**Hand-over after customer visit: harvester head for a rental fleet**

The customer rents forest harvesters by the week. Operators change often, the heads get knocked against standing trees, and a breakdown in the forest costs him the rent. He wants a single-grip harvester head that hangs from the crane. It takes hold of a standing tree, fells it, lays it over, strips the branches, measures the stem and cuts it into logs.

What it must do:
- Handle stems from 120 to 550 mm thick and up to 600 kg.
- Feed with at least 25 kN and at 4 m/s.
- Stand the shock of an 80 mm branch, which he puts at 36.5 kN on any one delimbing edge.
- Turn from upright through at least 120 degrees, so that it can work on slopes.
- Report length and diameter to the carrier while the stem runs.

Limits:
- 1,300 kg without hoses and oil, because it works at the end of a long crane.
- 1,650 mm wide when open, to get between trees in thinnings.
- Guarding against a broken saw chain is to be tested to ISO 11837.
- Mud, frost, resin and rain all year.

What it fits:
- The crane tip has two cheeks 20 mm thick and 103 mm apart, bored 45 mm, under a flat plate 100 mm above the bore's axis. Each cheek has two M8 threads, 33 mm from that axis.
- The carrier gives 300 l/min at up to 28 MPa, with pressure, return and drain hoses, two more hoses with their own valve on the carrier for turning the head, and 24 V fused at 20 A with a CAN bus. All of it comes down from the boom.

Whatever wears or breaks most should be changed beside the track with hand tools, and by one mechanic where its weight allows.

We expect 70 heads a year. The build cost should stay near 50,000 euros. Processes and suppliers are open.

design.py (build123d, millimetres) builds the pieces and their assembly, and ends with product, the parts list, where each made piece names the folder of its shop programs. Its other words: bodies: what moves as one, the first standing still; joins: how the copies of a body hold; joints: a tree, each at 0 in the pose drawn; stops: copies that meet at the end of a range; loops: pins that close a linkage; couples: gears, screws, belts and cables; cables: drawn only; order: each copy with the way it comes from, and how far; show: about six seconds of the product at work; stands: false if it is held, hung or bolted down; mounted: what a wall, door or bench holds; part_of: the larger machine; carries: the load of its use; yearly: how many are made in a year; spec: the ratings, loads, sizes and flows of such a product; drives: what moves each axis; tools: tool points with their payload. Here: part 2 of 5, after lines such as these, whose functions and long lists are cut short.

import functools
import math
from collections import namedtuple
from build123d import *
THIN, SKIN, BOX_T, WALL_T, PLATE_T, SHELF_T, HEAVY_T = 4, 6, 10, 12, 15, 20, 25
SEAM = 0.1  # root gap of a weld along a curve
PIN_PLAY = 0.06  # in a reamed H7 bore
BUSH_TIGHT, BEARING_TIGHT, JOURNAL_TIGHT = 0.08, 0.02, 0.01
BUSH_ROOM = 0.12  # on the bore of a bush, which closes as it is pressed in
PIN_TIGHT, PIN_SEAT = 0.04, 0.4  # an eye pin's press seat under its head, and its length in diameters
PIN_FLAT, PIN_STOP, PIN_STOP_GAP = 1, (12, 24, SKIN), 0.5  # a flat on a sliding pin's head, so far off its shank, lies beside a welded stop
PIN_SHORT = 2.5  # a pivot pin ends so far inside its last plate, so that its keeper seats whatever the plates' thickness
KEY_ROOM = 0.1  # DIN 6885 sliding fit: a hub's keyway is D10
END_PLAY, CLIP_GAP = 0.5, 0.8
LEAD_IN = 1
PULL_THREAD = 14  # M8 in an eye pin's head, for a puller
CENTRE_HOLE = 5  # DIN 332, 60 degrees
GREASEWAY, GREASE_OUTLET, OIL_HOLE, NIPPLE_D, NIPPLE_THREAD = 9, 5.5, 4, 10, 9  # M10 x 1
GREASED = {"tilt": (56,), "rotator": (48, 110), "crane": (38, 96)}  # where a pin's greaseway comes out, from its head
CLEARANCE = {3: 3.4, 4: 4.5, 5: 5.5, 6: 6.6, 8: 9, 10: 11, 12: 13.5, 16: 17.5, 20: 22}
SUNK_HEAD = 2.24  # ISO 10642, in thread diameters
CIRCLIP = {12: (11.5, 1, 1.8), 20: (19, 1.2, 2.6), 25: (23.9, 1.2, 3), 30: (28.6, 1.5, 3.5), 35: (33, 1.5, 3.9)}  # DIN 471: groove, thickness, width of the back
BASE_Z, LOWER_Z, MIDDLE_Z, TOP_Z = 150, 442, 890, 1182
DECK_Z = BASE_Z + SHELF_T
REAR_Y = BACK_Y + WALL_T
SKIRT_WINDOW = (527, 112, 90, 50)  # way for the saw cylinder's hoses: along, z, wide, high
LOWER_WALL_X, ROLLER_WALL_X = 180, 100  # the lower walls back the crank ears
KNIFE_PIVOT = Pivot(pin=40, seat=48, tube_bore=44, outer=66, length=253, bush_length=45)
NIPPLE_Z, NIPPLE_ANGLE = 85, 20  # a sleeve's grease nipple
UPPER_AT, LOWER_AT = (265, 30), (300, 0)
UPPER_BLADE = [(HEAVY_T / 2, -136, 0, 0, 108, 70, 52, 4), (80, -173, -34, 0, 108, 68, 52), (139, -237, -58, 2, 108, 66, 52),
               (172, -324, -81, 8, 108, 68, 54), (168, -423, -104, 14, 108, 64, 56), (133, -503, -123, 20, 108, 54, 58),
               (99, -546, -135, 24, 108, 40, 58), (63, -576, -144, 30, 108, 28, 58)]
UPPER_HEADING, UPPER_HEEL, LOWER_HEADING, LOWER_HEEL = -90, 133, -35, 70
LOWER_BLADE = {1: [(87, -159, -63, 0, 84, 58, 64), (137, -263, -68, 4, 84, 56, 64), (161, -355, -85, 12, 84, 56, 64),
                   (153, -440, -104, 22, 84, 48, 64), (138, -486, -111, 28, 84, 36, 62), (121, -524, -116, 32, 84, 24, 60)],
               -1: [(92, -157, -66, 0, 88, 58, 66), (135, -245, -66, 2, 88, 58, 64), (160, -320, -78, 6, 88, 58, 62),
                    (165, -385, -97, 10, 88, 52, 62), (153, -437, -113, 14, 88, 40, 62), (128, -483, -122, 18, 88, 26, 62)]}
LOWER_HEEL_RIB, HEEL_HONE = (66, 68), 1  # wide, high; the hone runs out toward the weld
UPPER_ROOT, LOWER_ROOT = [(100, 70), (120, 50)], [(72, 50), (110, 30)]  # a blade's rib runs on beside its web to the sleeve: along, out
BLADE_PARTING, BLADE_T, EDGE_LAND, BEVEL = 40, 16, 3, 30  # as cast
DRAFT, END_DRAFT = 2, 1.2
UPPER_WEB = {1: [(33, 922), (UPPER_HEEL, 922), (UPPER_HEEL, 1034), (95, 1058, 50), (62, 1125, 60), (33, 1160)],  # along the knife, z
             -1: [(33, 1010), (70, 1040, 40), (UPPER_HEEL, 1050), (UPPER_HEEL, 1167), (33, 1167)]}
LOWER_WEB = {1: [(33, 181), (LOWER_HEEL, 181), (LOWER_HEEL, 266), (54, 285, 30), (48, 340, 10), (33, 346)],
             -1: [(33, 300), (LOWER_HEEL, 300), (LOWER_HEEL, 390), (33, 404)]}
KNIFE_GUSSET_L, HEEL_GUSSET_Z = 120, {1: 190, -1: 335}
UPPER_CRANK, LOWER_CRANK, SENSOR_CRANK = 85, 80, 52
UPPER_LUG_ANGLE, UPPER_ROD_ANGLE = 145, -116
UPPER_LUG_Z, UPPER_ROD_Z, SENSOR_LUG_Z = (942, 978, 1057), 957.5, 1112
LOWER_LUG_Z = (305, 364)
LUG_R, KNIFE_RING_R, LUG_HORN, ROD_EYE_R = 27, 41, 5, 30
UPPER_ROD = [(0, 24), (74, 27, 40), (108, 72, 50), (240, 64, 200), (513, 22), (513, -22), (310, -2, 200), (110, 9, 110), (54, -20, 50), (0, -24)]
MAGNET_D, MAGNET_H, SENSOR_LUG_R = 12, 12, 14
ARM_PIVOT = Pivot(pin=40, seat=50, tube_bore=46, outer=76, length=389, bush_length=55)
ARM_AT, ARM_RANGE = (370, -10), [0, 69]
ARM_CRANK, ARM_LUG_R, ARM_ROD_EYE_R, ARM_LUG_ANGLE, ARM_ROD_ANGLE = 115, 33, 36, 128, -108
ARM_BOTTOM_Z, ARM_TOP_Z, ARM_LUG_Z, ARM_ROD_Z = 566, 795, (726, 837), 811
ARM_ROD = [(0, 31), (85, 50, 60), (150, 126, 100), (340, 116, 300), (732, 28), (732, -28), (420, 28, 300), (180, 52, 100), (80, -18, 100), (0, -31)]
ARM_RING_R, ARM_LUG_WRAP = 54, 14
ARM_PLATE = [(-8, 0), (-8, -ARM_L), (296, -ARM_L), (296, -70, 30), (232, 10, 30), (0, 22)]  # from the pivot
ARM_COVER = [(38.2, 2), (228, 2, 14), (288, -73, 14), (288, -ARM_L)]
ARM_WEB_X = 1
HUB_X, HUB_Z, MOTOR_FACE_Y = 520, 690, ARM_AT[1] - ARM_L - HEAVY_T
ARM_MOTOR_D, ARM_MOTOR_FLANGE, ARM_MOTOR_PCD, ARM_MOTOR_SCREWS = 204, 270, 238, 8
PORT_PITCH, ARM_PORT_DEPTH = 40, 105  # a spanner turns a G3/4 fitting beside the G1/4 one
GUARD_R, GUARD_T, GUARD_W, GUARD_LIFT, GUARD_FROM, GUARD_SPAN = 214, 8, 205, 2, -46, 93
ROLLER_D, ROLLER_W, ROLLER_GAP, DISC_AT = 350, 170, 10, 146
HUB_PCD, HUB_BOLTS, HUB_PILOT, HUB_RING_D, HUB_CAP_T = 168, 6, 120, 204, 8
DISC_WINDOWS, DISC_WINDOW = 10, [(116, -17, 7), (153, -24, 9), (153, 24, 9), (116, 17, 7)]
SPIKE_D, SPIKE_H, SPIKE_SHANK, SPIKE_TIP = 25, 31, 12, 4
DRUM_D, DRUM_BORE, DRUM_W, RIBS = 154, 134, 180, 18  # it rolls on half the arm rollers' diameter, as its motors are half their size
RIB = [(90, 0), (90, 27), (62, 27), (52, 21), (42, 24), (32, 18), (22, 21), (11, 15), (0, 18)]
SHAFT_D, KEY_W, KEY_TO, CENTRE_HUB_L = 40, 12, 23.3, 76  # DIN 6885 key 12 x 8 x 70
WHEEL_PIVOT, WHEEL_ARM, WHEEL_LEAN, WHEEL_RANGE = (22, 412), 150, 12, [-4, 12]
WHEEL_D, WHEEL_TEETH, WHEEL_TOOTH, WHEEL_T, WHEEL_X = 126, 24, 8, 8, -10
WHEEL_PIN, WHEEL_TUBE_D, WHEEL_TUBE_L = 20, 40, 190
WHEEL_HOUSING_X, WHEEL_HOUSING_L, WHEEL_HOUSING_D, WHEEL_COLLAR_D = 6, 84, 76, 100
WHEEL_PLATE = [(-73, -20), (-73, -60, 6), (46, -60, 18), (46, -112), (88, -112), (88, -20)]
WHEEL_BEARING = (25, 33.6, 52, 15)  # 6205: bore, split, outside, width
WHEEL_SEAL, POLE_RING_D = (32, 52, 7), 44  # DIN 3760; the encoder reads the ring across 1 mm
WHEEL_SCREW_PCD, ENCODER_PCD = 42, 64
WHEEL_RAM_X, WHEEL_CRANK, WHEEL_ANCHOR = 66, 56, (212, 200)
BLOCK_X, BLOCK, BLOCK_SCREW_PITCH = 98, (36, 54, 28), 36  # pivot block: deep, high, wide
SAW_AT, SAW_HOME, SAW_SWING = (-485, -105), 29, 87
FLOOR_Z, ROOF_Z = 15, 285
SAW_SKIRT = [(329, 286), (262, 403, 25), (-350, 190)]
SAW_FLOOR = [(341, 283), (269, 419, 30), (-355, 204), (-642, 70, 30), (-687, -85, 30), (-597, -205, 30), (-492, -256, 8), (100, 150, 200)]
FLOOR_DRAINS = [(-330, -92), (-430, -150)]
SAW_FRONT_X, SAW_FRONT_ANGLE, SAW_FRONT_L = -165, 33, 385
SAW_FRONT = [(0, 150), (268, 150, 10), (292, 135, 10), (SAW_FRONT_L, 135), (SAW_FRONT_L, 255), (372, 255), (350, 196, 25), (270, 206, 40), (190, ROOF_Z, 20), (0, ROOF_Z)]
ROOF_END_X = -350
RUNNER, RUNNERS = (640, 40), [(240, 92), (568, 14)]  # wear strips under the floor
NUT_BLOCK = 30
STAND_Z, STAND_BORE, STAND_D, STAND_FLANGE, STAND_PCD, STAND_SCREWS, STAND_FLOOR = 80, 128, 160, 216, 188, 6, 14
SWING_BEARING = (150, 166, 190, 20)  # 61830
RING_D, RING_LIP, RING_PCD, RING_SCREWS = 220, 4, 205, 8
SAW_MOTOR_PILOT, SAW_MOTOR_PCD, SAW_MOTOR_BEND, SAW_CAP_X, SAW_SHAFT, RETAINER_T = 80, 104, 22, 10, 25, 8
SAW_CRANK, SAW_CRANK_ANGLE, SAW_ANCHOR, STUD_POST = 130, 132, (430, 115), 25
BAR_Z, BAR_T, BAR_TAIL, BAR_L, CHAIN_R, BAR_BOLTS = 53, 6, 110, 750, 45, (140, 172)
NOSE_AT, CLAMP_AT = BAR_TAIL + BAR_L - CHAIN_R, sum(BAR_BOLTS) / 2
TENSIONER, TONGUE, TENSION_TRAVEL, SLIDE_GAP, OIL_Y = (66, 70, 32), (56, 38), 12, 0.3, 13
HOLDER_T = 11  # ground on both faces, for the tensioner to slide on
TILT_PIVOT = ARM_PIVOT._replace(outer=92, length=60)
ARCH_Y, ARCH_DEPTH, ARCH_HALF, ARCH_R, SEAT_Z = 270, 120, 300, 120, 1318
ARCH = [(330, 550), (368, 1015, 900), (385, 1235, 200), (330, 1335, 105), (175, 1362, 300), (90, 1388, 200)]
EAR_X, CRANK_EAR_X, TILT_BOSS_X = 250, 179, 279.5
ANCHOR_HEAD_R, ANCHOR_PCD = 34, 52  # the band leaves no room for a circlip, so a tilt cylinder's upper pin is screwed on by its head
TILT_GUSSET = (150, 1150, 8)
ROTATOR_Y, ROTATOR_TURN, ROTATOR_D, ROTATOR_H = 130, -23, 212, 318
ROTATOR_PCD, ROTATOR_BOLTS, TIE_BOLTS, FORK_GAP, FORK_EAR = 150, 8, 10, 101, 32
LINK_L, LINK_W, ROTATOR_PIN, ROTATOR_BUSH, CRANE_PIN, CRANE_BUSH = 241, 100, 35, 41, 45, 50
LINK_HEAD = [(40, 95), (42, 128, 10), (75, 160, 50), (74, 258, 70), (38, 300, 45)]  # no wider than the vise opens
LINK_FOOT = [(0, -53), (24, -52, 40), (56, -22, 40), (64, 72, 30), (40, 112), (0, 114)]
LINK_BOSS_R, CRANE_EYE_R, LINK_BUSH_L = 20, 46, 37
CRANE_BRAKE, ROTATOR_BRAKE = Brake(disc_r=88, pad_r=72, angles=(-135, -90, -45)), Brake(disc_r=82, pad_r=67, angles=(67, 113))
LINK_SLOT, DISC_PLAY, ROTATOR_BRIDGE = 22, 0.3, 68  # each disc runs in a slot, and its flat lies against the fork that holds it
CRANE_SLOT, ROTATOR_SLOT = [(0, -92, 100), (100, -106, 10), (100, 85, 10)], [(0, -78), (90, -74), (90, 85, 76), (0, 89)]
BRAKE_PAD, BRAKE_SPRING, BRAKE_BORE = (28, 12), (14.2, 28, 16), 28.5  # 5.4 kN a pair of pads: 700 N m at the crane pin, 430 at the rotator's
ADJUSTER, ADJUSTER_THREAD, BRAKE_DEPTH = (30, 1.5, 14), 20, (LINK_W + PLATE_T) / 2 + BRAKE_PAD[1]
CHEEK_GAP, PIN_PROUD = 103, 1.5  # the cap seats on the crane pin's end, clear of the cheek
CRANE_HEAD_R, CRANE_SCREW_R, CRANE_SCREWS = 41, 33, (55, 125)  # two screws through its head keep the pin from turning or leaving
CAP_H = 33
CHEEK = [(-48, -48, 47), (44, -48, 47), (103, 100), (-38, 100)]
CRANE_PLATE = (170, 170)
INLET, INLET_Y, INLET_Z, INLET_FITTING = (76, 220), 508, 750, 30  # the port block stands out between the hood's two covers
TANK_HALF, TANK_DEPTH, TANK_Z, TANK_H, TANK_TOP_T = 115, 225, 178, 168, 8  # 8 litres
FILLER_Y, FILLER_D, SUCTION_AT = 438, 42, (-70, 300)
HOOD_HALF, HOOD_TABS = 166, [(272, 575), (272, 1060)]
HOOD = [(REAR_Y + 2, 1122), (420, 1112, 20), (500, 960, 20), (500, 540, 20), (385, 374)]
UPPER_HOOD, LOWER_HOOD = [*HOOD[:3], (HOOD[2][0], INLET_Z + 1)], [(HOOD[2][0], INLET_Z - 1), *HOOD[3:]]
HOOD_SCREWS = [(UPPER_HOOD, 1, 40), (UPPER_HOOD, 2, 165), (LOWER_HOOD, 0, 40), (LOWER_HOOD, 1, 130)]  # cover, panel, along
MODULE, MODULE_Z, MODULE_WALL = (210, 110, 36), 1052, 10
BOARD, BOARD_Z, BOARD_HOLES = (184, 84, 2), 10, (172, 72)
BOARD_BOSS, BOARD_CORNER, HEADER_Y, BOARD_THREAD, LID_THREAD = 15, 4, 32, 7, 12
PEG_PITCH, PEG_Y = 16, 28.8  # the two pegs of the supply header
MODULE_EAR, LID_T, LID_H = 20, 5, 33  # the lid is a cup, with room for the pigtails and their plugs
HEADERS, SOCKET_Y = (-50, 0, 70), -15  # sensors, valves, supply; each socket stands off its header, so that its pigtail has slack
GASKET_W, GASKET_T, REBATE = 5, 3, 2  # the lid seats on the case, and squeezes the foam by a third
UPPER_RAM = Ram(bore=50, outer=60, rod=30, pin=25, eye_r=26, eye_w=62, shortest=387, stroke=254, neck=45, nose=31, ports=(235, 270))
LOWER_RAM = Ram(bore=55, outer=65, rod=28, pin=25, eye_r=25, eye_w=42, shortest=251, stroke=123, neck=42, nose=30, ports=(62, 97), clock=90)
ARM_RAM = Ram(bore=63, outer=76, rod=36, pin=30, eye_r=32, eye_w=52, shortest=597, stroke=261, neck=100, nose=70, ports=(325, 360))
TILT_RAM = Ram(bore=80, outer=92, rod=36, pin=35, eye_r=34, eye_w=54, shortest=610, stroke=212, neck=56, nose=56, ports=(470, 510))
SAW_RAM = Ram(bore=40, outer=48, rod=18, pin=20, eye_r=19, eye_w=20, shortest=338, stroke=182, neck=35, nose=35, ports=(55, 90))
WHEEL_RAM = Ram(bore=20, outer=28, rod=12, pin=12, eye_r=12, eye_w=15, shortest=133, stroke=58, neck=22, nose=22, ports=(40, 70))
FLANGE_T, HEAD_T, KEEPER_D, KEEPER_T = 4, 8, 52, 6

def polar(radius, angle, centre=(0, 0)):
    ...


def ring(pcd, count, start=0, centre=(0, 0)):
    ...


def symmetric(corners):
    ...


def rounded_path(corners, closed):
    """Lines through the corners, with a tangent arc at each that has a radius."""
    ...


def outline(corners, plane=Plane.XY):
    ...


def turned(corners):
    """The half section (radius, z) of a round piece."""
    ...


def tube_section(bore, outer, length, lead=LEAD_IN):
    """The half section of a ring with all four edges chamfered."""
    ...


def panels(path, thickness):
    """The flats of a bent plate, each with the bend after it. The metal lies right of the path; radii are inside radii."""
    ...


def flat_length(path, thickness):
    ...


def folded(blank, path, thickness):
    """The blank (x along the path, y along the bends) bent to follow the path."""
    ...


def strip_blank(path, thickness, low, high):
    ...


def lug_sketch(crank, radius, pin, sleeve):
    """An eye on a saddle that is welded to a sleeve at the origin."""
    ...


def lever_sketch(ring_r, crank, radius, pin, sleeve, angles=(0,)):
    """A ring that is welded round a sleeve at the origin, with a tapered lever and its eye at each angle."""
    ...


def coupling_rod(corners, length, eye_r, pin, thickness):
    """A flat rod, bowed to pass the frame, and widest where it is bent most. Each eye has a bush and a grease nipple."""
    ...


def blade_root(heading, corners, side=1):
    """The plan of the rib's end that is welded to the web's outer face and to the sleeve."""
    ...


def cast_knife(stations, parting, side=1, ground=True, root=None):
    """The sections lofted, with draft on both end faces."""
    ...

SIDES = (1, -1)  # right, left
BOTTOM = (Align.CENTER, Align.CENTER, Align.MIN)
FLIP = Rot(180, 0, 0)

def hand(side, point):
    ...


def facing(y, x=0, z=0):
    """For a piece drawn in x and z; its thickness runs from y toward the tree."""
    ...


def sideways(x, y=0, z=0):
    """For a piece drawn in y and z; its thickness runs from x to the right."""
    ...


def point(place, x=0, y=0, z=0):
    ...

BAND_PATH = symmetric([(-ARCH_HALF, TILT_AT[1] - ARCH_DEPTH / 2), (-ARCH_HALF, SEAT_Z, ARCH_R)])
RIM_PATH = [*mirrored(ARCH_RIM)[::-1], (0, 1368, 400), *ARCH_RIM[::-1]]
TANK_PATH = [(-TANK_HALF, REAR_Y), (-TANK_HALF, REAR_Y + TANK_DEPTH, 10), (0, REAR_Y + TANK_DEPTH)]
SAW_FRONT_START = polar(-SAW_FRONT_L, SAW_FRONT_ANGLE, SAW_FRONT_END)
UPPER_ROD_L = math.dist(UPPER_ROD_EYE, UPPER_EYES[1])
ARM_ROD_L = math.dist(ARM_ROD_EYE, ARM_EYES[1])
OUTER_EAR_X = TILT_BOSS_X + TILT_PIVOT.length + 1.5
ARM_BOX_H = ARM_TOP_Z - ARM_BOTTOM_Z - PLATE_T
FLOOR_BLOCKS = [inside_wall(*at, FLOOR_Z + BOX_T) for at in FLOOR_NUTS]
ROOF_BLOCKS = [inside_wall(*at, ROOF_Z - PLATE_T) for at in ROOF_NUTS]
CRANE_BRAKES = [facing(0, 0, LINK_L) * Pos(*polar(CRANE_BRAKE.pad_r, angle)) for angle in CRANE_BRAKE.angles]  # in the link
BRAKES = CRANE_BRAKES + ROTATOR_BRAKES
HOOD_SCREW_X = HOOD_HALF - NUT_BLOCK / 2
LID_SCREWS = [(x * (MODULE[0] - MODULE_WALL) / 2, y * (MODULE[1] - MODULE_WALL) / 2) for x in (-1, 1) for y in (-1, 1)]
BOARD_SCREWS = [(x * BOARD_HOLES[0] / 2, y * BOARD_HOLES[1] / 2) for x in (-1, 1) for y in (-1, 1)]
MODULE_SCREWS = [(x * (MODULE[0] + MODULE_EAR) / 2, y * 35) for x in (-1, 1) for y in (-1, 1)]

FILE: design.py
def saw_skirt_blank():
    along, z, wide, high = SKIRT_WINDOW
    with BuildSketch() as blank:
        add(strip_blank(SAW_SKIRT, BOX_T, FLOOR_Z + BOX_T, DECK_Z))
        with Locations((panels(SAW_SKIRT, BOX_T)[1].at + along, z)):
            RectangleRounded(wide, high, 20, mode=Mode.SUBTRACT)
    return blank.sketch


def make_saw_skirt():
    with BuildPart() as part:
        add(folded(saw_skirt_blank(), SAW_SKIRT, BOX_T))
    return part.part


def make_saw_front():
    with BuildPart() as part:
        extrude(outline(SAW_FRONT), BOX_T)
    return part.part


def make_wear_pad():
    with BuildPart() as part:
        with BuildSketch():
            RectangleRounded(36, 66, 5)
        extrude(amount=SKIN)
    return part.part


def make_floor_runner():
    with BuildPart() as part:
        with BuildSketch():
            SlotOverall(*RUNNER)
        extrude(amount=FLOOR_Z)
    return part.part


def make_saw_roof():
    nose = polar(BOX_T, SAW_FRONT_ANGLE - 90, SAW_FRONT_START)
    with BuildPart() as part:
        extrude(outline([(ROOF_END_X, 203), *SAW_FLOOR[3:6], nose, polar(158, SAW_FRONT_ANGLE, nose)]), BOX_T)
        with Locations(*[(*point(p)[:2], BOX_T) for p in ROOF_BLOCKS]):
            CounterSinkHole(CLEARANCE[10] / 2, SUNK_HEAD * 10 / 2, counter_sink_angle=90)
    return part.part


def make_saw_floor():
    with BuildPart() as part:
        with BuildSketch():
            add(outline(SAW_FLOOR))
            with Locations(*FLOOR_DRAINS):
                SlotOverall(70, 42, rotation=SAW_HOME, mode=Mode.SUBTRACT)
            with Locations(hand(-1, LOWER_AT)):
                Circle(30, mode=Mode.SUBTRACT)  # with the bar swung out, the lower left knife's pin drops through here
        extrude(amount=BOX_T)
        with Locations(*[Pos(*point(p)[:2]) * FLIP for p in FLOOR_BLOCKS]):
            CounterSinkHole(CLEARANCE[10] / 2, SUNK_HEAD * 10 / 2, counter_sink_angle=90)
    return part.part


def make_nut_block():
    with BuildPart() as part:
        Box(NUT_BLOCK, NUT_BLOCK, PLATE_T, align=BOTTOM)
        Hole(5)  # M10
    return part.part


# ======== Pivots: sleeves, bushes and pins
def sleeve(pivot):
    """A thick tube with a bush seat in each end, and room for grease between them."""
    seat, bore, outer, depth = pivot.seat / 2, pivot.tube_bore / 2, pivot.outer / 2, pivot.bush_length + 2
    end = [(bore, depth), (seat, depth), (seat, LEAD_IN), (seat + LEAD_IN, 0), (outer - LEAD_IN, 0), (outer, LEAD_IN)]
    with BuildPart() as part:
        revolve(turned(end + [(r, pivot.length - z) for r, z in reversed(end)]), Axis.Z)
        with Locations(sideways(outer, 0, NIPPLE_Z)):
            Hole(NIPPLE_D / 2, outer)
    return part.part


def bush_section(pivot):
    """A flanged bush; the flange stands on z = 0 and takes the thrust."""
    bore, seat, flange, end = (pivot.pin + BUSH_ROOM) / 2, (pivot.seat + BUSH_TIGHT) / 2, pivot.seat / 2 + 8, -pivot.bush_length
    return turned([(bore + 0.5, end), (seat - 0.5, end), (seat, end + 2), (seat, 0), (flange, 0), (flange, FLANGE_T),
                   (bore + LEAD_IN, FLANGE_T), (bore, FLANGE_T - LEAD_IN), (bore, end + 0.5)])


def pivot_pin(diameter, grip, thread=16, greased=(), head=0):
    """A headed pin that a keeper and a locked bolt draw tight; the head stands on z = 0. A greaseway may come out so far under it."""
    r, head, end = (diameter - PIN_PLAY) / 2, head or diameter / 2 + 7, PIN_SHORT - grip
    with BuildPart() as part:
        revolve(turned([(0, end), (r - LEAD_IN, end), (r, end + 3), (r, 0), (head, 0), (head, HEAD_T - 2), (head - 2, HEAD_T), (0, HEAD_T)]), Axis.Z)
        with Locations((0, 0, end)):
            Hole(thread / 2, thread + 14)
        if greased:
            with Locations((0, 0, HEAD_T)):
                Hole(GREASEWAY / 2, HEAD_T + greased[-1] + OIL_HOLE)
                Hole(NIPPLE_D / 2, NIPPLE_THREAD)
            with Locations(*[sideways(r, 0, -z) for z in greased]):
                Hole(GREASE_OUTLET / 2, r)
    return part.part


def clip_end(diameter, z):
    """The corners of a pin's tip, with a DIN 471 groove whose upper flank lies at z."""
    (groove, thick, _), r = CIRCLIP[diameter], (diameter - PIN_PLAY) / 2
    low = z - thick - 0.1
    return [(0, low - 3), (r - LEAD_IN, low - 3), (r, low - 2), (r, low), (groove / 2, low), (groove / 2, z), (r, z)]


def eye_pin(diameter, grip, pressed=False, flat=False):
    """A headed pin for a cylinder's or rod's eye, kept by a circlip. It slides in by hand, or is pressed into its first lug where the frame takes the force."""
    r, head, ((_, tip), *end) = (diameter - PIN_PLAY) / 2, diameter / 2 + 4, clip_end(diameter, -grip - CLIP_GAP)
    seat, step = (diameter + PIN_TIGHT) / 2, -PIN_SEAT * diameter
    neck = [(r, step), (seat, step), (seat, 0)] if pressed else [(r, 0)]
    with BuildPart() as part:
        revolve(turned([(0, tip + 4.3), (CENTRE_HOLE / 2, tip), *end, *neck, (head, 0), (head, 4), (head - 1, 5), (0, 5)]), Axis.Z)
        if diameter > 20:
            with Locations((0, 0, 5)):
                Hole(4, PULL_THREAD)  # M8
        if flat:
            split(bisect_by=Plane.YZ.offset(-diameter / 2 - PIN_FLAT))
    return part.part


def make_knife_sleeve():
    return sleeve(KNIFE_PIVOT)


def make_arm_sleeve():
    return sleeve(ARM_PIVOT)


def make_knife_bush():
    with BuildPart() as part:
        revolve(bush_section(KNIFE_PIVOT), Axis.Z)
    return part.part


def make_arm_bush():
    with BuildPart() as part:
        revolve(bush_section(ARM_PIVOT), Axis.Z)
    return part.part


GRIPS = {  # what each pin passes through
    "upper knife": TOP_Z + PLATE_T - MIDDLE_Z, "lower knife": LOWER_Z + SHELF_T - BASE_Z, "arm": MIDDLE_Z + SHELF_T - LOWER_Z,
    "tilt": OUTER_EAR_X + SHELF_T - EAR_X, "rotator": FORK_GAP + 2 * FORK_EAR, "crane": CHEEK_GAP + 2 * SHELF_T,
    "upper eye": UPPER_LUG_Z[2] + PLATE_T - UPPER_LUG_Z[1], "knife double": UPPER_LUG_Z[2] + PLATE_T - UPPER_LUG_Z[0],
    "knife rod": UPPER_LUG_Z[1] + PLATE_T - UPPER_LUG_Z[0], "knife eye": LOWER_LUG_Z[1] + PLATE_T - LOWER_LUG_Z[0],
    "arm eye": ARM_TOP_Z + PLATE_T - ARM_LUG_Z[0], "arm double": ARM_LUG_Z[1] + PLATE_T - ARM_LUG_Z[0], "arm rod": ARM_LUG_Z[1] + PLATE_T - ARM_TOP_Z,
    "tilt eye": EAR_X + SHELF_T - CRANK_EAR_X, "wheel eye": WHEEL_RAM.eye_w + 1 + 2 * SKIN,
}


def make_upper_knife_pin():
    return pivot_pin(KNIFE_PIVOT.pin, GRIPS["upper knife"])


def make_lower_knife_pin():
    return pivot_pin(KNIFE_PIVOT.pin, GRIPS["lower knife"])


def make_arm_pin():
    return pivot_pin(ARM_PIVOT.pin, GRIPS["arm"])


def make_tilt_pin():
    return pivot_pin(TILT_PIVOT.pin, GRIPS["tilt"], greased=GREASED["tilt"])


def make_rotator_pin():
    return pivot_pin(ROTATOR_PIN, GRIPS["rotator"], greased=GREASED["rotator"])


def make_crane_pin():
    with BuildPart() as part:
        add(pivot_pin(CRANE_PIN, GRIPS["crane"] + PIN_SHORT + PIN_PROUD, 20, GREASED["crane"], CRANE_HEAD_R))
        with Locations(*[polar(CRANE_SCREW_R, -angle) for angle in CRANE_SCREWS]):
            Hole(CLEARANCE[8] / 2)
    return part.part


def make_knife_eye_pin():
    return eye_pin(LOWER_RAM.pin, GRIPS["knife eye"], flat=True)


def make_upper_eye_pin():
    return eye_pin(UPPER_RAM.pin, GRIPS["upper eye"], flat=True)


def make_knife_double_pin():
    return eye_pin(UPPER_RAM.pin, GRIPS["knife double"], flat=True)


def make_knife_rod_pin():
    return eye_pin(UPPER_RAM.pin, GRIPS["knife rod"], flat=True)


def make_arm_eye_pin():
    return eye_pin(ARM_RAM.pin, GRIPS["arm eye"], flat=True)


def make_arm_double_pin():
    return eye_pin(ARM_RAM.pin, GRIPS["arm double"], flat=True)


def make_arm_rod_pin():
    return eye_pin(ARM_RAM.pin, GRIPS["arm rod"], flat=True)


def make_tilt_eye_pin():
    return eye_pin(TILT_RAM.pin, GRIPS["tilt eye"], pressed=True)


def make_tilt_anchor_pin():
    r, head, end = (TILT_RAM.pin - PIN_PLAY) / 2, ANCHOR_HEAD_R, -GRIPS["tilt eye"] - 3
    with BuildPart() as part:
        revolve(turned([(0, end + 4.3), (CENTRE_HOLE / 2, end), (r - LEAD_IN, end), (r, end + 3), (r, 0), (head, 0), (head, HEAD_T - 1), (head - 1, HEAD_T), (0, HEAD_T)]), Axis.Z)
        with PolarLocations(ANCHOR_PCD / 2, 2, 90):
            Hole(CLEARANCE[8] / 2)
    return part.part


def make_wheel_eye_pin():
    return eye_pin(WHEEL_RAM.pin, GRIPS["wheel eye"])


def make_keeper():
    with BuildPart() as part:
        Cylinder(KEEPER_D / 2, KEEPER_T, align=BOTTOM)
        Hole(CLEARANCE[16] / 2)
    return part.part


# ======== Knives: a cast blade, a web and lugs, welded to a sleeve
def lower_blade_stations(side):
    """The blade starts on the end of its web, flush with the web's inner face."""
    x, y = polar(HEAVY_T / 2, LOWER_HEADING - 90, polar(LOWER_HEEL, LOWER_HEADING))
    return [(x, y, LOWER_HEADING, *LOWER_BLADE[side][0][3:5], *LOWER_HEEL_RIB, HEEL_HONE), *LOWER_BLADE[side]]


@functools.cache
def make_upper_right_blade():
    return cast_knife(UPPER_BLADE, BLADE_PARTING, root=blade_root(UPPER_HEADING, UPPER_ROOT))


def make_upper_left_blade():
    with BuildPart() as part:
        add(make_upper_right_blade())
        mirror(about=Plane.YZ, mode=Mode.REPLACE)
    return part.part


def make_lower_right_blade():
    return cast_knife(lower_blade_stations(1), BLADE_PARTING, root=blade_root(LOWER_HEADING, LOWER_ROOT))


def make_lower_left_blade():
    return cast_knife(lower_blade_stations(-1), BLADE_PARTING, -1, root=blade_root(LOWER_HEADING, LOWER_ROOT, -1))


def make_upper_right_web():
    with BuildPart() as part:
        extrude(outline(UPPER_WEB[1]), HEAVY_T)
    return part.part


def make_upper_left_web():
    with BuildPart() as part:
        extrude(outline(UPPER_WEB[-1]), HEAVY_T)
    return part.part


def make_lower_right_web():
    with BuildPart() as part:
        extrude(outline(LOWER_WEB[1]), HEAVY_T)
    return part.part


def make_lower_left_web():
    with BuildPart() as part:
        extrude(outline(LOWER_WEB[-1]), HEAVY_T)
    return part.part


def knife_lever(crank, *angles):
    return lever_sketch(KNIFE_RING_R, crank, LUG_R, UPPER_RAM.pin, KNIFE_PIVOT.outer, angles)


def make_knife_gusset():
    """A lug that runs on along the web's inner face."""
    face = -HEAVY_T / 2 - SEAM
    with BuildPart() as part:
        extrude(outline([(face, -KNIFE_GUSSET_L), (face, 0), polar(UPPER_CRANK, UPPER_LUG_ANGLE + 17), (face - 6, -KNIFE_GUSSET_L)]), PLATE_T)
        Hole(KNIFE_PIVOT.outer / 2 + 2 * SEAM)
        add(Rot(0, 0, UPPER_LUG_ANGLE) * make_upper_lug())
    return part.part


def make_heel_gusset():
    """Between a lower knife's sleeve and the inner face of its web."""
    face = -HEAVY_T / 2 - SEAM
    with BuildPart() as part:
        extrude(outline([(0, face), (0, -KNIFE_RING_R), (LOWER_HEEL - 4, face - 6), (LOWER_HEEL - 4, face)]), PLATE_T)
        Hole(KNIFE_PIVOT.outer / 2 + SEAM)
    return part.part


def knife_lug(crank):
    """It reaches nearly half round the sleeve, and leaves the rest to web and blade."""
    with BuildPart() as part:
        extrude(knife_lever(crank, 0), PLATE_T)
        split(bisect_by=Plane.YZ.offset(LUG_HORN))
    return part.part


def make_upper_lug():
    return knife_lug(UPPER_CRANK)


def make_lower_lug():
    return knife_lug(LOWER_CRANK)


def make_sensor_lug():
    """Carries a diameter sensor's magnet."""
    with BuildPart() as part:
        extrude(lug_sketch(SENSOR_CRANK, SENSOR_LUG_R, MAGNET_D + 0.2, KNIFE_PIVOT.outer), WALL_T)
    return part.part


def make_bell_crank():
    """On the upper left knife: one eye for the cylinder, and one for the rod."""
    with BuildPart() as part:
        extrude(knife_lever(UPPER_CRANK, 180 - UPPER_LUG_ANGLE, UPPER_ROD_ANGLE), PLATE_T)
    return part.part


def make_upper_rod():
    return coupling_rod(UPPER_ROD, UPPER_ROD_L, ROD_EYE_R, UPPER_RAM.pin, SHELF_T)


# ======== Roller arms
def arm_lever(*angles):
    return lever_sketch(ARM_RING_R, ARM_CRANK, ARM_LUG_R, ARM_RAM.pin, ARM_PIVOT.outer, angles)


def arm_plate_sketch(lug_angles=()):
    """An arm's top or bottom plate, about its pivot, with a slot at the motor's ports; a top plate has lugs too."""
    with BuildSketch() as sketch:
        add(outline(ARM_PLATE))
        add(arm_lever(*lug_angles))
        for angle in lug_angles:
            with Locations(polar(ARM_CRANK, angle)):
                Circle(ARM_RAM.pin / 2, mode=Mode.SUBTRACT)
        Circle(ARM_PIVOT.outer / 2 + 2 * SEAM, mode=Mode.SUBTRACT)
        with Locations((HUB_X - ARM_AT[0], MOTOR_FACE_Y + ARM_PORT_DEPTH - ARM_AT[1])):
            SlotOverall(2 * PORT_PITCH + 64, 64, mode=Mode.SUBTRACT)  # hoses above; water and bark fall out below
    return sketch.sketch


def make_right_arm_top():
    with BuildPart() as part:
        extrude(arm_plate_sketch([ARM_LUG_ANGLE]), PLATE_T)
    return part.part


def make_left_arm_top():
    with BuildPart() as part:
        extrude(arm_plate_sketch([ARM_LUG_ANGLE, 180 - ARM_ROD_ANGLE]), PLATE_T)
    return part.part


def make_arm_bottom():
    with BuildPart() as part:
        extrude(arm_plate_sketch(), PLATE_T)
    return part.part


def make_arm_web():
    start = -math.sqrt((ARM_PIVOT.outer / 2) ** 2 - ARM_WEB_X ** 2) - SEAM
    end = MOTOR_FACE_Y + HEAVY_T - ARM_AT[1]
    with BuildPart() as part:
        extrude(outline([(end, 0), (start, 0), (start, ARM_BOX_H), (end, ARM_BOX_H)]), WALL_T)
    return part.part


def arm_cover_blank():
    return strip_blank(ARM_COVER, SKIN, 0, ARM_BOX_H)


def make_arm_cover():
    with BuildPart() as part:
        add(folded(arm_cover_blank(), ARM_COVER, SKIN))
    return part.part


def make_arm_lug():
    """It reaches round the sleeve as far as web and cover let it."""
    with BuildPart() as part:
        extrude(arm_lever(0), PLATE_T)
        split(bisect_by=Plane.YZ.offset(-ARM_LUG_WRAP))
    return part.part


def make_pin_stop():
    with BuildPart() as part:
        Box(*PIN_STOP, align=(Align.MAX, Align.CENTER, Align.MIN))
    return part.part


def make_arm_rod():
    return coupling_rod(ARM_ROD, ARM_ROD_L, ARM_ROD_EYE_R, ARM_RAM.pin, HEAVY_T)


def make_motor_plate():
    """The ring that the feed motor is screwed to, with a fan that carries the guard."""
    rim = [polar(GUARD_R - SEAM, GUARD_FROM + GUARD_SPAN * k / 2, (0, GUARD_LIFT)) for k in range(3)]
    with BuildPart() as part:
        with BuildSketch():
            with BuildLine():
                ThreePointArc(*rim)
                Polyline(rim[2], (-75, 135), (-110, 119), (-158, 119), (-158, -129), (-40, -150), rim[0])
            make_face()
        extrude(amount=HEAVY_T)
        Hole(ARM_MOTOR_D / 2 + 0.25)
        with PolarLocations(ARM_MOTOR_PCD / 2, ARM_MOTOR_SCREWS, 180 / ARM_MOTOR_SCREWS):
            Hole(8)  # M16
    return part.part


def make_roller_guard():
    with BuildPart() as part:
        revolve(turned([(GUARD_R, 0), (GUARD_R + GUARD_T, 0), (GUARD_R + GUARD_T, GUARD_W), (GUARD_R, GUARD_W)]), Axis.Z, GUARD_SPAN)
    return part.part


# ======== Feed rollers
def make_roller_shell():
    with BuildPart() as part:
        Cylinder(ROLLER_D / 2, ROLLER_W, align=BOTTOM)
        Hole(ROLLER_D / 2 - BOX_T)
    return part.part


def make_roller_disc():
    with BuildPart() as part:
        with BuildSketch():
            Circle(ROLLER_D / 2 - BOX_T - 2 * SEAM)
            with PolarLocations(0, DISC_WINDOWS, 18):
                add(Face(rounded_path(DISC_WINDOW, True)), mode=Mode.SUBTRACT)
        extrude(amount=BOX_T)
        Hole(HUB_PILOT / 2 + 0.2)
        with PolarLocations(HUB_PCD / 2, HUB_BOLTS):
            Hole(CLEARANCE[16] / 2)
    return part.part

def make_hub_ring():
    with BuildPart() as part:
        Cylinder(HUB_RING_D / 2, THIN, align=BOTTOM)
        Hole(HUB_PILOT / 2 + 0.2)
        with PolarLocations(HUB_PCD / 2, HUB_BOLTS):
            Hole(CLEARANCE[16] / 2)
    return part.part


def make_hub_cap():
    with BuildPart() as part:
        extrude(outline([(*corner, 40) for corner in ring(HUB_PCD + 46, HUB_BOLTS)]), HUB_CAP_T)
        with Locations((0, 0), *ring(HUB_PCD, HUB_BOLTS)):
            Hole(CLEARANCE[16] / 2)
    return part.part


SPIKE = [(0, 0), (SPIKE_D / 2, 0), (SPIKE_D / 2, SPIKE_SHANK), (SPIKE_TIP / 2, SPIKE_H), (0, SPIKE_H)]


def make_spike():
    with BuildPart() as part:
        revolve(turned(SPIKE), Axis.Z)
    return part.part


def make_centre_drum():
    with BuildPart() as part:
        Cylinder(DRUM_D / 2, DRUM_W)
        Hole(DRUM_BORE / 2)
    return part.part


def make_centre_hub():
    """Welded into each end of the drum, and keyed to a frame motor's shaft"""
    bore, rim = SHAFT_D / 2, DRUM_BORE / 2 - 2 * SEAM
    with BuildPart() as part:
        revolve(turned([(bore, -LEAD_IN), (bore + LEAD_IN, 0), (rim, 0), (rim, -14), (40, -14), (36, -18), (36, -CENTRE_HUB_L), (bore, -CENTRE_HUB_L)]), Axis.Z)
        Box(KEY_TO, KEY_W + KEY_ROOM, 2 * CENTRE_HUB_L, align=(Align.MIN, Align.CENTER, Align.CENTER), mode=Mode.SUBTRACT)
    return part.part


def make_centre_rib():
    with BuildPart() as part:
        extrude(outline(symmetric(RIB)), BOX_T)
    return part.part


# ======== Measuring wheel
def make_wheel_tube():
    with BuildPart() as part:
        revolve(tube_section(WHEEL_PIN, WHEEL_TUBE_D, WHEEL_TUBE_L), Axis.Z)
    return part.part


def make_wheel_trunnion():
    """A bronze stub that is pressed into a pivot block and runs in the arm's tube; its collar takes the thrust."""
    run, seat, collar = (WHEEL_PIN - PIN_PLAY) / 2, (WHEEL_PIN + 0.06) / 2, WHEEL_TUBE_L / 2 + END_PLAY - BLOCK_X
    with BuildPart() as part:
        revolve(turned([(0, -40), (run - LEAD_IN, -40), (run, -39), (run, collar), (15, collar), (15, 0), (seat, 0), (seat, 24), (seat - 0.5, 26), (0, 26)]), Axis.Z)
    return part.part


def make_pivot_block():
    deep, high, wide = BLOCK
    with BuildPart() as part:
        Box(deep, high, wide, align=BOTTOM)
        Hole(WHEEL_PIN / 2)
        with Locations(*[Pos(0, s * BLOCK_SCREW_PITCH / 2, wide / 2) * Rot(0, 90, 0) for s in SIDES]):
            Hole(CLEARANCE[8] / 2)
    return part.part


def make_pivot_tab():
    z = WHEEL_PIVOT[1]
    with BuildPart() as part:
        extrude(outline([(BLOCK_X, z - 32, 6), (LOWER_WALL_X, z - 32), (LOWER_WALL_X, LOWER_Z), (BLOCK_X, LOWER_Z)]), BOX_T)
        with Locations(*[(BLOCK_X + BLOCK[2] / 2, z + s * BLOCK_SCREW_PITCH / 2) for s in SIDES]):
            Hole(4)  # M8
    return part.part


def make_wheel_arm_plate():
    with BuildPart() as part:
        extrude(outline(WHEEL_PLATE), SHELF_T)
    return part.part


def make_wheel_housing():
    (_, _, outside, width), length, sealed = WHEEL_BEARING, WHEEL_HOUSING_L, WHEEL_BEARING[3] + WHEEL_SEAL[2]
    seat, shoulder, body, collar = (outside - BEARING_TIGHT) / 2, outside / 2 - 3, WHEEL_HOUSING_D / 2, WHEEL_COLLAR_D / 2
    with BuildPart() as part:
        revolve(turned([(seat + 0.5, 0), (collar - 2, 0), (collar, 2), (collar, 30), (collar - 5, 35), (body, 35), (body, length), (seat + 0.5, length),
                        (seat, length - 0.5), (seat, length - width), (shoulder, length - width), (shoulder, sealed), (seat, sealed), (seat, 0.5)]), Axis.Z)
        with Locations((0, 0, length)):
            with PolarLocations(ENCODER_PCD / 2, 3):
                Hole(2.5, 14)  # M5
    return part.part


def make_wheel_lug():
    with BuildPart() as part:
        extrude(lug_sketch(WHEEL_CRANK, 13, WHEEL_RAM.pin, WHEEL_HOUSING_D), SKIN)
    return part.part


def make_wheel_bracket():
    drop = DECK_Z - WHEEL_ANCHOR[1]
    with BuildPart() as part:
        extrude(outline([(-18, drop), (18, drop), (13, 14, 10), (-13, 14, 10)]), SKIN)
        Hole(WHEEL_RAM.pin / 2)
    return part.part


def make_wheel_shaft():
    """Its z is the head's x: pilot and flange for the wheel, a land for the seal, and one seat for both bearings."""
    seat, flange, end = (WHEEL_BEARING[0] + JOURNAL_TIGHT) / 2, WHEEL_X + WHEEL_T, WHEEL_HOUSING_X + WHEEL_HOUSING_L - 0.3
    land, shoulder = WHEEL_SEAL[0] / 2, WHEEL_HOUSING_X + WHEEL_SEAL[2]
    with BuildPart() as part:
        revolve(turned([(0, WHEEL_X + 1), (11.4, WHEEL_X + 1), (11.9, WHEEL_X + 1.5), (11.9, flange), (28, flange), (28, WHEEL_HOUSING_X - 1), (land, WHEEL_HOUSING_X - 1),
                        (land, shoulder - 0.5), (land - 0.5, shoulder), (seat, shoulder), (seat, end - 2), (seat - LEAD_IN, end), (0, end)]), Axis.Z)
        with PolarLocations(WHEEL_SCREW_PCD / 2, 3):
            Hole(3)  # M6
        with Locations((0, 0, end)):
            Hole(4, 18)  # M8
    return part.part


def make_bearing_spacer():
    with BuildPart() as part:
        revolve(tube_section(WHEEL_BEARING[0] + 0.5, 32, WHEEL_HOUSING_L - 2 * WHEEL_BEARING[3] - WHEEL_SEAL[2], 0.3), Axis.Z)
    return part.part


def make_measuring_wheel():
    pitch, tip = 360 / WHEEL_TEETH, WHEEL_D / 2
    teeth = [corner for k in range(WHEEL_TEETH) for corner in (polar(tip, k * pitch), polar(tip, (k + 0.1) * pitch), (*polar(tip - WHEEL_TOOTH, (k + 0.55) * pitch), 1.5))]
    with BuildPart() as part:
        extrude(outline(teeth), WHEEL_T)
        Hole(12)
        with PolarLocations(WHEEL_SCREW_PCD / 2, 3):
            Hole(CLEARANCE[6] / 2)
    return part.part


def make_wheel_cap():
    with BuildPart() as part:
        revolve(turned([(0, 0), (35, 0), (35, 24), (30, 30), (14, 30), (14, 42), (10, 48), (0, 48)]), Axis.Z)
        with PolarLocations(WHEEL_SCREW_PCD / 2, 3):
            Hole(CLEARANCE[6] / 2)
    return part.part


# ======== Saw unit
def make_saw_stand():
    """A cup that hangs under the deck: the motor stands in it, and the swing bearing sits round it."""
    (bore, _, _, width), flange = SWING_BEARING, BASE_Z - STAND_Z
    seat, body, pilot = (bore + BEARING_TIGHT) / 2, STAND_D / 2, SAW_MOTOR_PILOT / 2
    with BuildPart() as part:
        revolve(turned([(pilot, 0), (seat - LEAD_IN, 0), (seat, 2), (seat, width), (body, width), (body, flange - WALL_T), (STAND_FLANGE / 2, flange - WALL_T),
                        (STAND_FLANGE / 2, flange), (body, flange), (body, flange + 7), (body - LEAD_IN, flange + 8), (STAND_BORE / 2, flange + 8),
                        (STAND_BORE / 2, STAND_FLOOR), (pilot + LEAD_IN, STAND_FLOOR), (pilot, STAND_FLOOR - LEAD_IN)]), Axis.Z)
        with PolarLocations(SAW_MOTOR_PCD / 2, 4, 45):
            Hole(CLEARANCE[8] / 2)
        with Locations(*[Pos(x, y, flange - WALL_T) * FLIP for x, y in ring(STAND_PCD, STAND_SCREWS)]):
            CounterSinkHole(CLEARANCE[10] / 2, SUNK_HEAD * 10 / 2, counter_sink_angle=90)
    return part.part


def make_bearing_retainer():
    with BuildPart() as part:
        Cylinder(STAND_D / 2 + 1, RETAINER_T, align=BOTTOM)
        Hole(30)
        with Locations(*[Pos(x, y) * FLIP for x, y in ring(SAW_MOTOR_PCD, 4, 45)]):
            CounterSinkHole(CLEARANCE[8] / 2, SUNK_HEAD * 8 / 2, counter_sink_angle=90)
    return part.part


def make_swing_ring():
    seat, width = (SWING_BEARING[2] - BEARING_TIGHT) / 2, SWING_BEARING[3]
    with BuildPart() as part:
        revolve(turned([(seat, LEAD_IN), (seat + LEAD_IN, 0), (RING_D / 2, 0), (RING_D / 2, width + RING_LIP - 1), (RING_D / 2 - 1, width + RING_LIP),
                        (seat - 5, width + RING_LIP), (seat - 5, width), (seat, width)]), Axis.Z)
        with PolarLocations(RING_PCD / 2, RING_SCREWS, 180 / RING_SCREWS):
            Hole(3, 14)  # M6
    return part.part


def make_bar_holder():
    with BuildPart() as part:
        with BuildSketch():
            Circle(RING_D / 2 + 2)
            add(outline([(40, -85), (208, -38, 20), (208, 38, 20), (40, 85)]))
            SlotCenterPoint(polar(SAW_CRANK - 20, SAW_CRANK_ANGLE), polar(SAW_CRANK, SAW_CRANK_ANGLE), 52)
        extrude(amount=HOLDER_T)
        Hole(SWING_BEARING[2] / 2 - 6)
        with PolarLocations(RING_PCD / 2, RING_SCREWS, 180 / RING_SCREWS):
            Hole(CLEARANCE[6] / 2)
        with Locations(polar(SAW_CRANK, SAW_CRANK_ANGLE)):
            Hole(SAW_RAM.pin / 2 + SEAM)
        with BuildSketch():  # the tensioner's tongue slides here, and takes the bar with it
            with Locations((CLAMP_AT, 0)):
                RectangleRounded(TONGUE[0] + 2 * TENSION_TRAVEL, TONGUE[1] + 2 * SLIDE_GAP, 8)
        extrude(amount=HOLDER_T, mode=Mode.SUBTRACT)
    return part.part


def make_bar_clamp():
    """The upper one passes chain oil from the tensioner to the bar; the lower one lies turned over."""
    with BuildPart() as part:
        with BuildSketch():
            with Locations((CLAMP_AT, 0)):
                RectangleRounded(76, 72, 12)
        extrude(amount=BOX_T)
        with Locations(*[(x, 0) for x in BAR_BOLTS]):
            Hole(CLEARANCE[12] / 2)
        with Locations((CLAMP_AT, OIL_Y)):
            Hole(OIL_HOLE / 2)
    return part.part


def make_saw_stud():
    """A welded post for an eye of the saw cylinder; its shoulder lies on z = 0."""
    r, post = (SAW_RAM.pin - PIN_PLAY) / 2, 0.3 - STUD_POST
    with BuildPart() as part:
        revolve(turned([*clip_end(SAW_RAM.pin, -STUD_POST - SAW_RAM.eye_w - CLIP_GAP), (r, post), (16, post), (16, 0), (r, 0), (r, 9), (r - LEAD_IN, 10), (0, 10)]), Axis.Z)
    return part.part


def make_chain_catcher():
    """Stands on the floor behind the sprocket and takes the whip of a broken chain."""
    with BuildPart() as part:
        extrude(outline([(-45, 0), (45, 0), (45, 34, 8), (-45, 34, 8)]), BOX_T)
    return part.part


# ======== Tilt frame: a box arch round a rolled band, which reaches forward under the rotator
def tilt_band_blank():
    leg, crown, _ = panels(BAND_PATH, PLATE_T)
    middle, nose = flat_length(BAND_PATH, PLATE_T) / 2, ARCH_Y + ARCH_DEPTH - ROTATOR_Y
    half = [(0, 0, 59), (0, ARCH_DEPTH, 59), (440, ARCH_DEPTH, 100), (leg.length - 25, 240, 60), (crown.at + 12, 240, 10), (middle - 85, nose + 97, 60)]
    with BuildSketch() as blank:
        add(outline(half + [(2 * middle - u, v, r) for u, v, r in reversed(half)]))
        with Locations(*[(u, ARCH_DEPTH / 2) for u in (ARCH_DEPTH / 2, 2 * middle - ARCH_DEPTH / 2)]):
            Circle(TILT_PIVOT.outer / 2 + 2 * SEAM, mode=Mode.SUBTRACT)
        with Locations(*ring(ROTATOR_PCD, ROTATOR_BOLTS, 0, (middle, nose))):
            Circle(CLEARANCE[16] / 2, mode=Mode.SUBTRACT)
    return blank.sketch


def make_tilt_band():
    with BuildPart() as part:
        add(folded(tilt_band_blank(), BAND_PATH, PLATE_T))
    return part.part


def make_arch_plate():
    inside = symmetric([(-ARCH_HALF - SEAM, ARCH[0][1]), (-ARCH_HALF - SEAM, SEAT_Z + SEAM, ARCH_R + PLATE_T)])
    with BuildPart() as part:
        extrude(outline(symmetric(ARCH) + inside), WALL_T)
    return part.part


def arch_rim_blank():
    return strip_blank(RIM_PATH, SKIN, 0, ARCH_DEPTH - 2 * WALL_T)


def make_arch_rim():
    with BuildPart() as part:
        add(folded(arch_rim_blank(), RIM_PATH, SKIN))
    return part.part


def make_rotator_seat():
    with BuildPart() as part:  # doubles the band under the rotator
        extrude(outline(symmetric([(78, -97, 50), (138, 40, 50), (138, 245, 15)])), PLATE_T)
        with PolarLocations(ROTATOR_PCD / 2, ROTATOR_BOLTS):
            Hole(CLEARANCE[16] / 2)
    return part.part


def make_tilt_boss():
    """Its inner end, on z = 0, is faced after welding."""
    bore, outer, length = TILT_PIVOT.seat / 2, TILT_PIVOT.outer / 2, TILT_PIVOT.length
    with BuildPart() as part:
        revolve(turned([(bore, LEAD_IN), (bore + LEAD_IN, 0), (outer, 0), (outer, length - LEAD_IN), (outer - LEAD_IN, length), (bore, length)]), Axis.Z)
    return part.part


def make_tilt_gusset():
    x, z = ARCH_HALF - PLATE_T - SEAM, SEAT_Z - PLATE_T - SEAM
    with BuildPart() as part:
        extrude(outline([(x, TILT_GUSSET[1]), (x, z, ARCH_R), (TILT_GUSSET[0], z), TILT_GUSSET]), WALL_T)
    return part.part


def tilt_bridge(thickness, high):
    """Spans the two gussets of a corner and takes a tilt cylinder's upper pin"""
    with BuildPart() as part:
        with Locations((0, -43)):
            Box(ARCH_DEPTH - 2 * WALL_T, high, thickness, align=(Align.CENTER, Align.MIN, Align.MIN))
        Hole(TILT_RAM.pin / 2)
    return part.part


def make_inner_bridge():
    with BuildPart() as part:
        add(tilt_bridge(PLATE_T, 92))
        with PolarLocations(ANCHOR_PCD / 2, 2, 90):
            Hole(4)  # M8
    return part.part


def make_outer_bridge():
    return tilt_bridge(SHELF_T, 80)


# ======== Link and crane tip
def wedge(half):
    """Gives the draft to faces that look along x."""
    edge = half - 80 * math.tan(math.radians(DRAFT))
    return outline(symmetric([(edge, -80), (half, 0), (edge, 80)]))


def link_foot(half):
    with BuildPart() as part:
        extrude(outline(symmetric(LINK_FOOT), Plane.YZ), half, both=True)
    return part.part


def link_head():
    with BuildPart() as part:
        extrude(outline(symmetric(LINK_HEAD), Plane.XZ), LINK_W / 2 - 4, both=True, taper=DRAFT)
    return part.part


def link_slots():
    """The two cored slots for the brake discs."""
    with BuildPart() as upper:
        extrude(outline(symmetric(CRANE_SLOT), Plane(facing(0, 0, LINK_L))), LINK_SLOT / 2, both=True, taper=DRAFT)
    with BuildPart() as lower:
        extrude(outline(symmetric(ROTATOR_SLOT), Plane.YZ), LINK_SLOT, both=True)
        extrude(wedge(LINK_SLOT / 2 + 1), LINK_L, both=True, mode=Mode.INTERSECT)
    return [upper.part, lower.part]


def make_link():
    """Two crossed eyes, drafted both ways from y = 0. Each is the caliper of a disc brake."""
    with BuildPart() as part:
        add([link_head(), link_foot(LINK_W / 2)])
        for places, radius in (([facing(0, 0, LINK_L)], CRANE_EYE_R), (CRANE_BRAKES, LINK_BOSS_R)):  # machined faces
            with Locations(*places):
                Cylinder(radius, LINK_W)
        add(link_slots(), mode=Mode.SUBTRACT)
        with Locations(facing(0, 0, LINK_L)):
            Hole(CRANE_BUSH / 2)
        with Locations(sideways(0)):
            Hole(ROTATOR_BUSH / 2)
        with Locations(*[place * Pos(0, 0, LINK_W / 2) for place in BRAKES]):
            Hole(BRAKE_BORE / 2, BRAKE_DEPTH)
            Hole(ADJUSTER[0] / 2, ADJUSTER_THREAD)  # M30 x 1.5
    return part.part


def make_crane_disc():
    """Its tongue's flat lies under the crane plate."""
    with BuildPart() as part:
        with BuildSketch():
            Circle(CRANE_BRAKE.disc_r)
            Rectangle(LINK_W, CHEEK[-1][1], align=(Align.CENTER, Align.MIN))
        extrude(amount=PLATE_T)
        Hole(CRANE_PIN / 2 + DISC_PLAY)
    return part.part


def make_rotator_disc():
    """Its flat lies on the bridge of the rotator's fork."""
    with BuildPart() as part:
        Cylinder(ROTATOR_BRAKE.disc_r, PLATE_T, align=BOTTOM)
        split(bisect_by=Plane.XZ.offset(ROTATOR_BRIDGE), keep=Keep.BOTTOM)
        Hole(ROTATOR_PIN / 2 + DISC_PLAY)
    return part.part


def make_crane_bush():
    with BuildPart() as part:
        revolve(tube_section(CRANE_PIN + BUSH_ROOM, CRANE_BUSH + BUSH_TIGHT, LINK_BUSH_L, 0.5), Axis.Z)
    return part.part


def make_rotator_bush():
    with BuildPart() as part:
        revolve(tube_section(ROTATOR_PIN + BUSH_ROOM, ROTATOR_BUSH + BUSH_TIGHT, LINK_BUSH_L, 0.5), Axis.Z)
    return part.part


def make_crane_cheek():
    with BuildPart() as part:
        extrude(outline(CHEEK), SHELF_T)
        Hole(CRANE_PIN / 2)
        with Locations(*[polar(CRANE_SCREW_R, angle) for angle in CRANE_SCREWS]):
            Hole(4)  # M8
    return part.part


def make_crane_plate():
    with BuildPart() as part:
        with BuildSketch():
            RectangleRounded(*CRANE_PLATE, 10)
        extrude(amount=PLATE_T)
    return part.part


def make_brake_cap():
    bore = CLEARANCE[20] / 2
    with BuildPart() as part:
        revolve(turned([(bore, 0), (42, 0), (42, 12), (40, 14), (34, 14), (34, CAP_H - 3), (31, CAP_H), (bore, CAP_H)]), Axis.Z)
    return part.part


# ======== Chain oil tank, hood and control module
def tank_wall_blank():
    return strip_blank(TANK_PATH, THIN, 0, TANK_H)


def make_tank_wall():
    with BuildPart() as part:
        add(folded(tank_wall_blank(), TANK_PATH, THIN))
    return part.part


def make_tank_bottom():
    with BuildPart() as part:
        extrude(outline(symmetric(TANK_PATH[:2])), THIN)
    return part.part


def make_tank_top():
    with BuildPart() as part:
        extrude(outline(symmetric(TANK_PATH[:2])), TANK_TOP_T)
        with Locations((0, FILLER_Y)):
            Hole(16)
        with Locations(SUCTION_AT):
            Hole(8)  # M16 x 1.5
    return part.part


def make_filler_neck():
    with BuildPart() as part:
        Cylinder(FILLER_D / 2, 20, align=BOTTOM)
        Hole(15)  # M30 x 2
    return part.part


def hood_blank(path):
    """One of the two covers. They meet at the port block, so that each comes off with all hoses in place."""
    flats = panels(path, THIN)
    with BuildSketch() as blank:
        add(strip_blank(path, THIN, END_PLAY - HOOD_HALF, HOOD_HALF - END_PLAY))
        with Locations((flat_length(path, THIN) - 18 if path is UPPER_HOOD else 0, 0)):  # the cable passes above the block
            RectangleRounded(INLET[1] + 6, INLET[0] + 8, 5, mode=Mode.SUBTRACT)
        with Locations(*[(flats[k].at + along, s * HOOD_SCREW_X) for cover, k, along in HOOD_SCREWS if cover is path for s in SIDES]):
            Circle(CLEARANCE[10] / 2, mode=Mode.SUBTRACT)
    return blank.sketch


def make_upper_hood():
    with BuildPart() as part:
        add(folded(hood_blank(UPPER_HOOD), UPPER_HOOD, THIN))
    return part.part


def make_lower_hood():
    with BuildPart() as part:
        add(folded(hood_blank(LOWER_HOOD), LOWER_HOOD, THIN))
    return part.part


def make_hood_side():
    with BuildPart() as part:
        with BuildSketch():
            add(outline([*HOOD, (HOOD[0][0], HOOD[-1][1])]))
            with Locations((478, 562)):
                RectangleRounded(180, 120, 25, mode=Mode.SUBTRACT)  # open way for the tilt hoses
            with Locations((REAR_Y, 742)):
                RectangleRounded(150, 284, 25, mode=Mode.SUBTRACT)  # and for those of the feed motors
        extrude(amount=THIN)
        with Locations(*HOOD_TABS):
            Hole(CLEARANCE[10] / 2)
    return part.part


def make_hood_tab():
    foot = REAR_Y - HOOD_TABS[0][0]
    with BuildPart() as part:
        extrude(outline([(foot, -17), (17, -17, 10), (17, 17, 10), (foot, 17)]), WALL_T)
        Hole(5)  # M10
    return part.part


def module_pocket(boss=0):
    """The room in the module's case; below the board, a boss is left in each corner."""
    x, y = MODULE[0] / 2 - MODULE_WALL, MODULE[1] / 2 - MODULE_WALL
    corner = [(x, y - boss, 6.5), (x - boss, y - boss, 6.5), (x - boss, y, 6.5)] if boss else [(x, y, 6.5)]
    return outline(symmetric([(a, -b, r) for a, b, r in reversed(corner)] + corner))


def gasket_outline(gap=0):
    with BuildSketch() as sketch:
        add(module_pocket())
        offset(amount=GASKET_W + gap)
    return sketch.sketch


def make_module_case():
    long, wide, high = MODULE
    with BuildPart() as part:
        Box(long, wide, high, align=BOTTOM)
        Box(long + 2 * MODULE_EAR, wide, SKIN, align=BOTTOM)
        extrude(Pos(0, 0, BOARD_Z) * module_pocket(), high, mode=Mode.SUBTRACT)
        extrude(Pos(0, 0, THIN) * module_pocket(BOARD_BOSS), high, mode=Mode.SUBTRACT)
        extrude(Pos(0, 0, high - REBATE) * gasket_outline(SLIDE_GAP), REBATE, mode=Mode.SUBTRACT)
        with Locations(*MODULE_SCREWS):
            Hole(CLEARANCE[6] / 2)
        with Locations(*[(x, y, high) for x, y in LID_SCREWS]):
            Hole(2, LID_THREAD)  # M4
        with Locations(*[(x, y, BOARD_Z) for x, y in BOARD_SCREWS]):
            Hole(1.5, BOARD_THREAD)  # M3
    return part.part


def make_module_gasket():
    with BuildPart() as part:
        extrude(gasket_outline(), GASKET_T)
        extrude(module_pocket(), GASKET_T, mode=Mode.SUBTRACT)
    return part.part


def make_module_lid():
    with BuildPart() as part:
        Box(*MODULE[:2], LID_H, align=BOTTOM)
        extrude(module_pocket(), LID_H - LID_T, mode=Mode.SUBTRACT)
        with Locations(*LID_SCREWS):
            Hole(CLEARANCE[4] / 2)
        with Locations(*[(x, SOCKET_Y) for x in HEADERS]):
            Hole(12.5)  # M25 x 1.5
    return part.part


def make_module_board():
    with BuildPart() as part:
        with BuildSketch():
            RectangleRounded(*BOARD[:2], BOARD_CORNER)
        extrude(amount=BOARD[2])
        with Locations(*BOARD_SCREWS):
            Hole(1.6)
        with Locations(*[(HEADERS[2] + s * PEG_PITCH / 2, PEG_Y) for s in SIDES]):
            Hole(1.5)
    return part.part
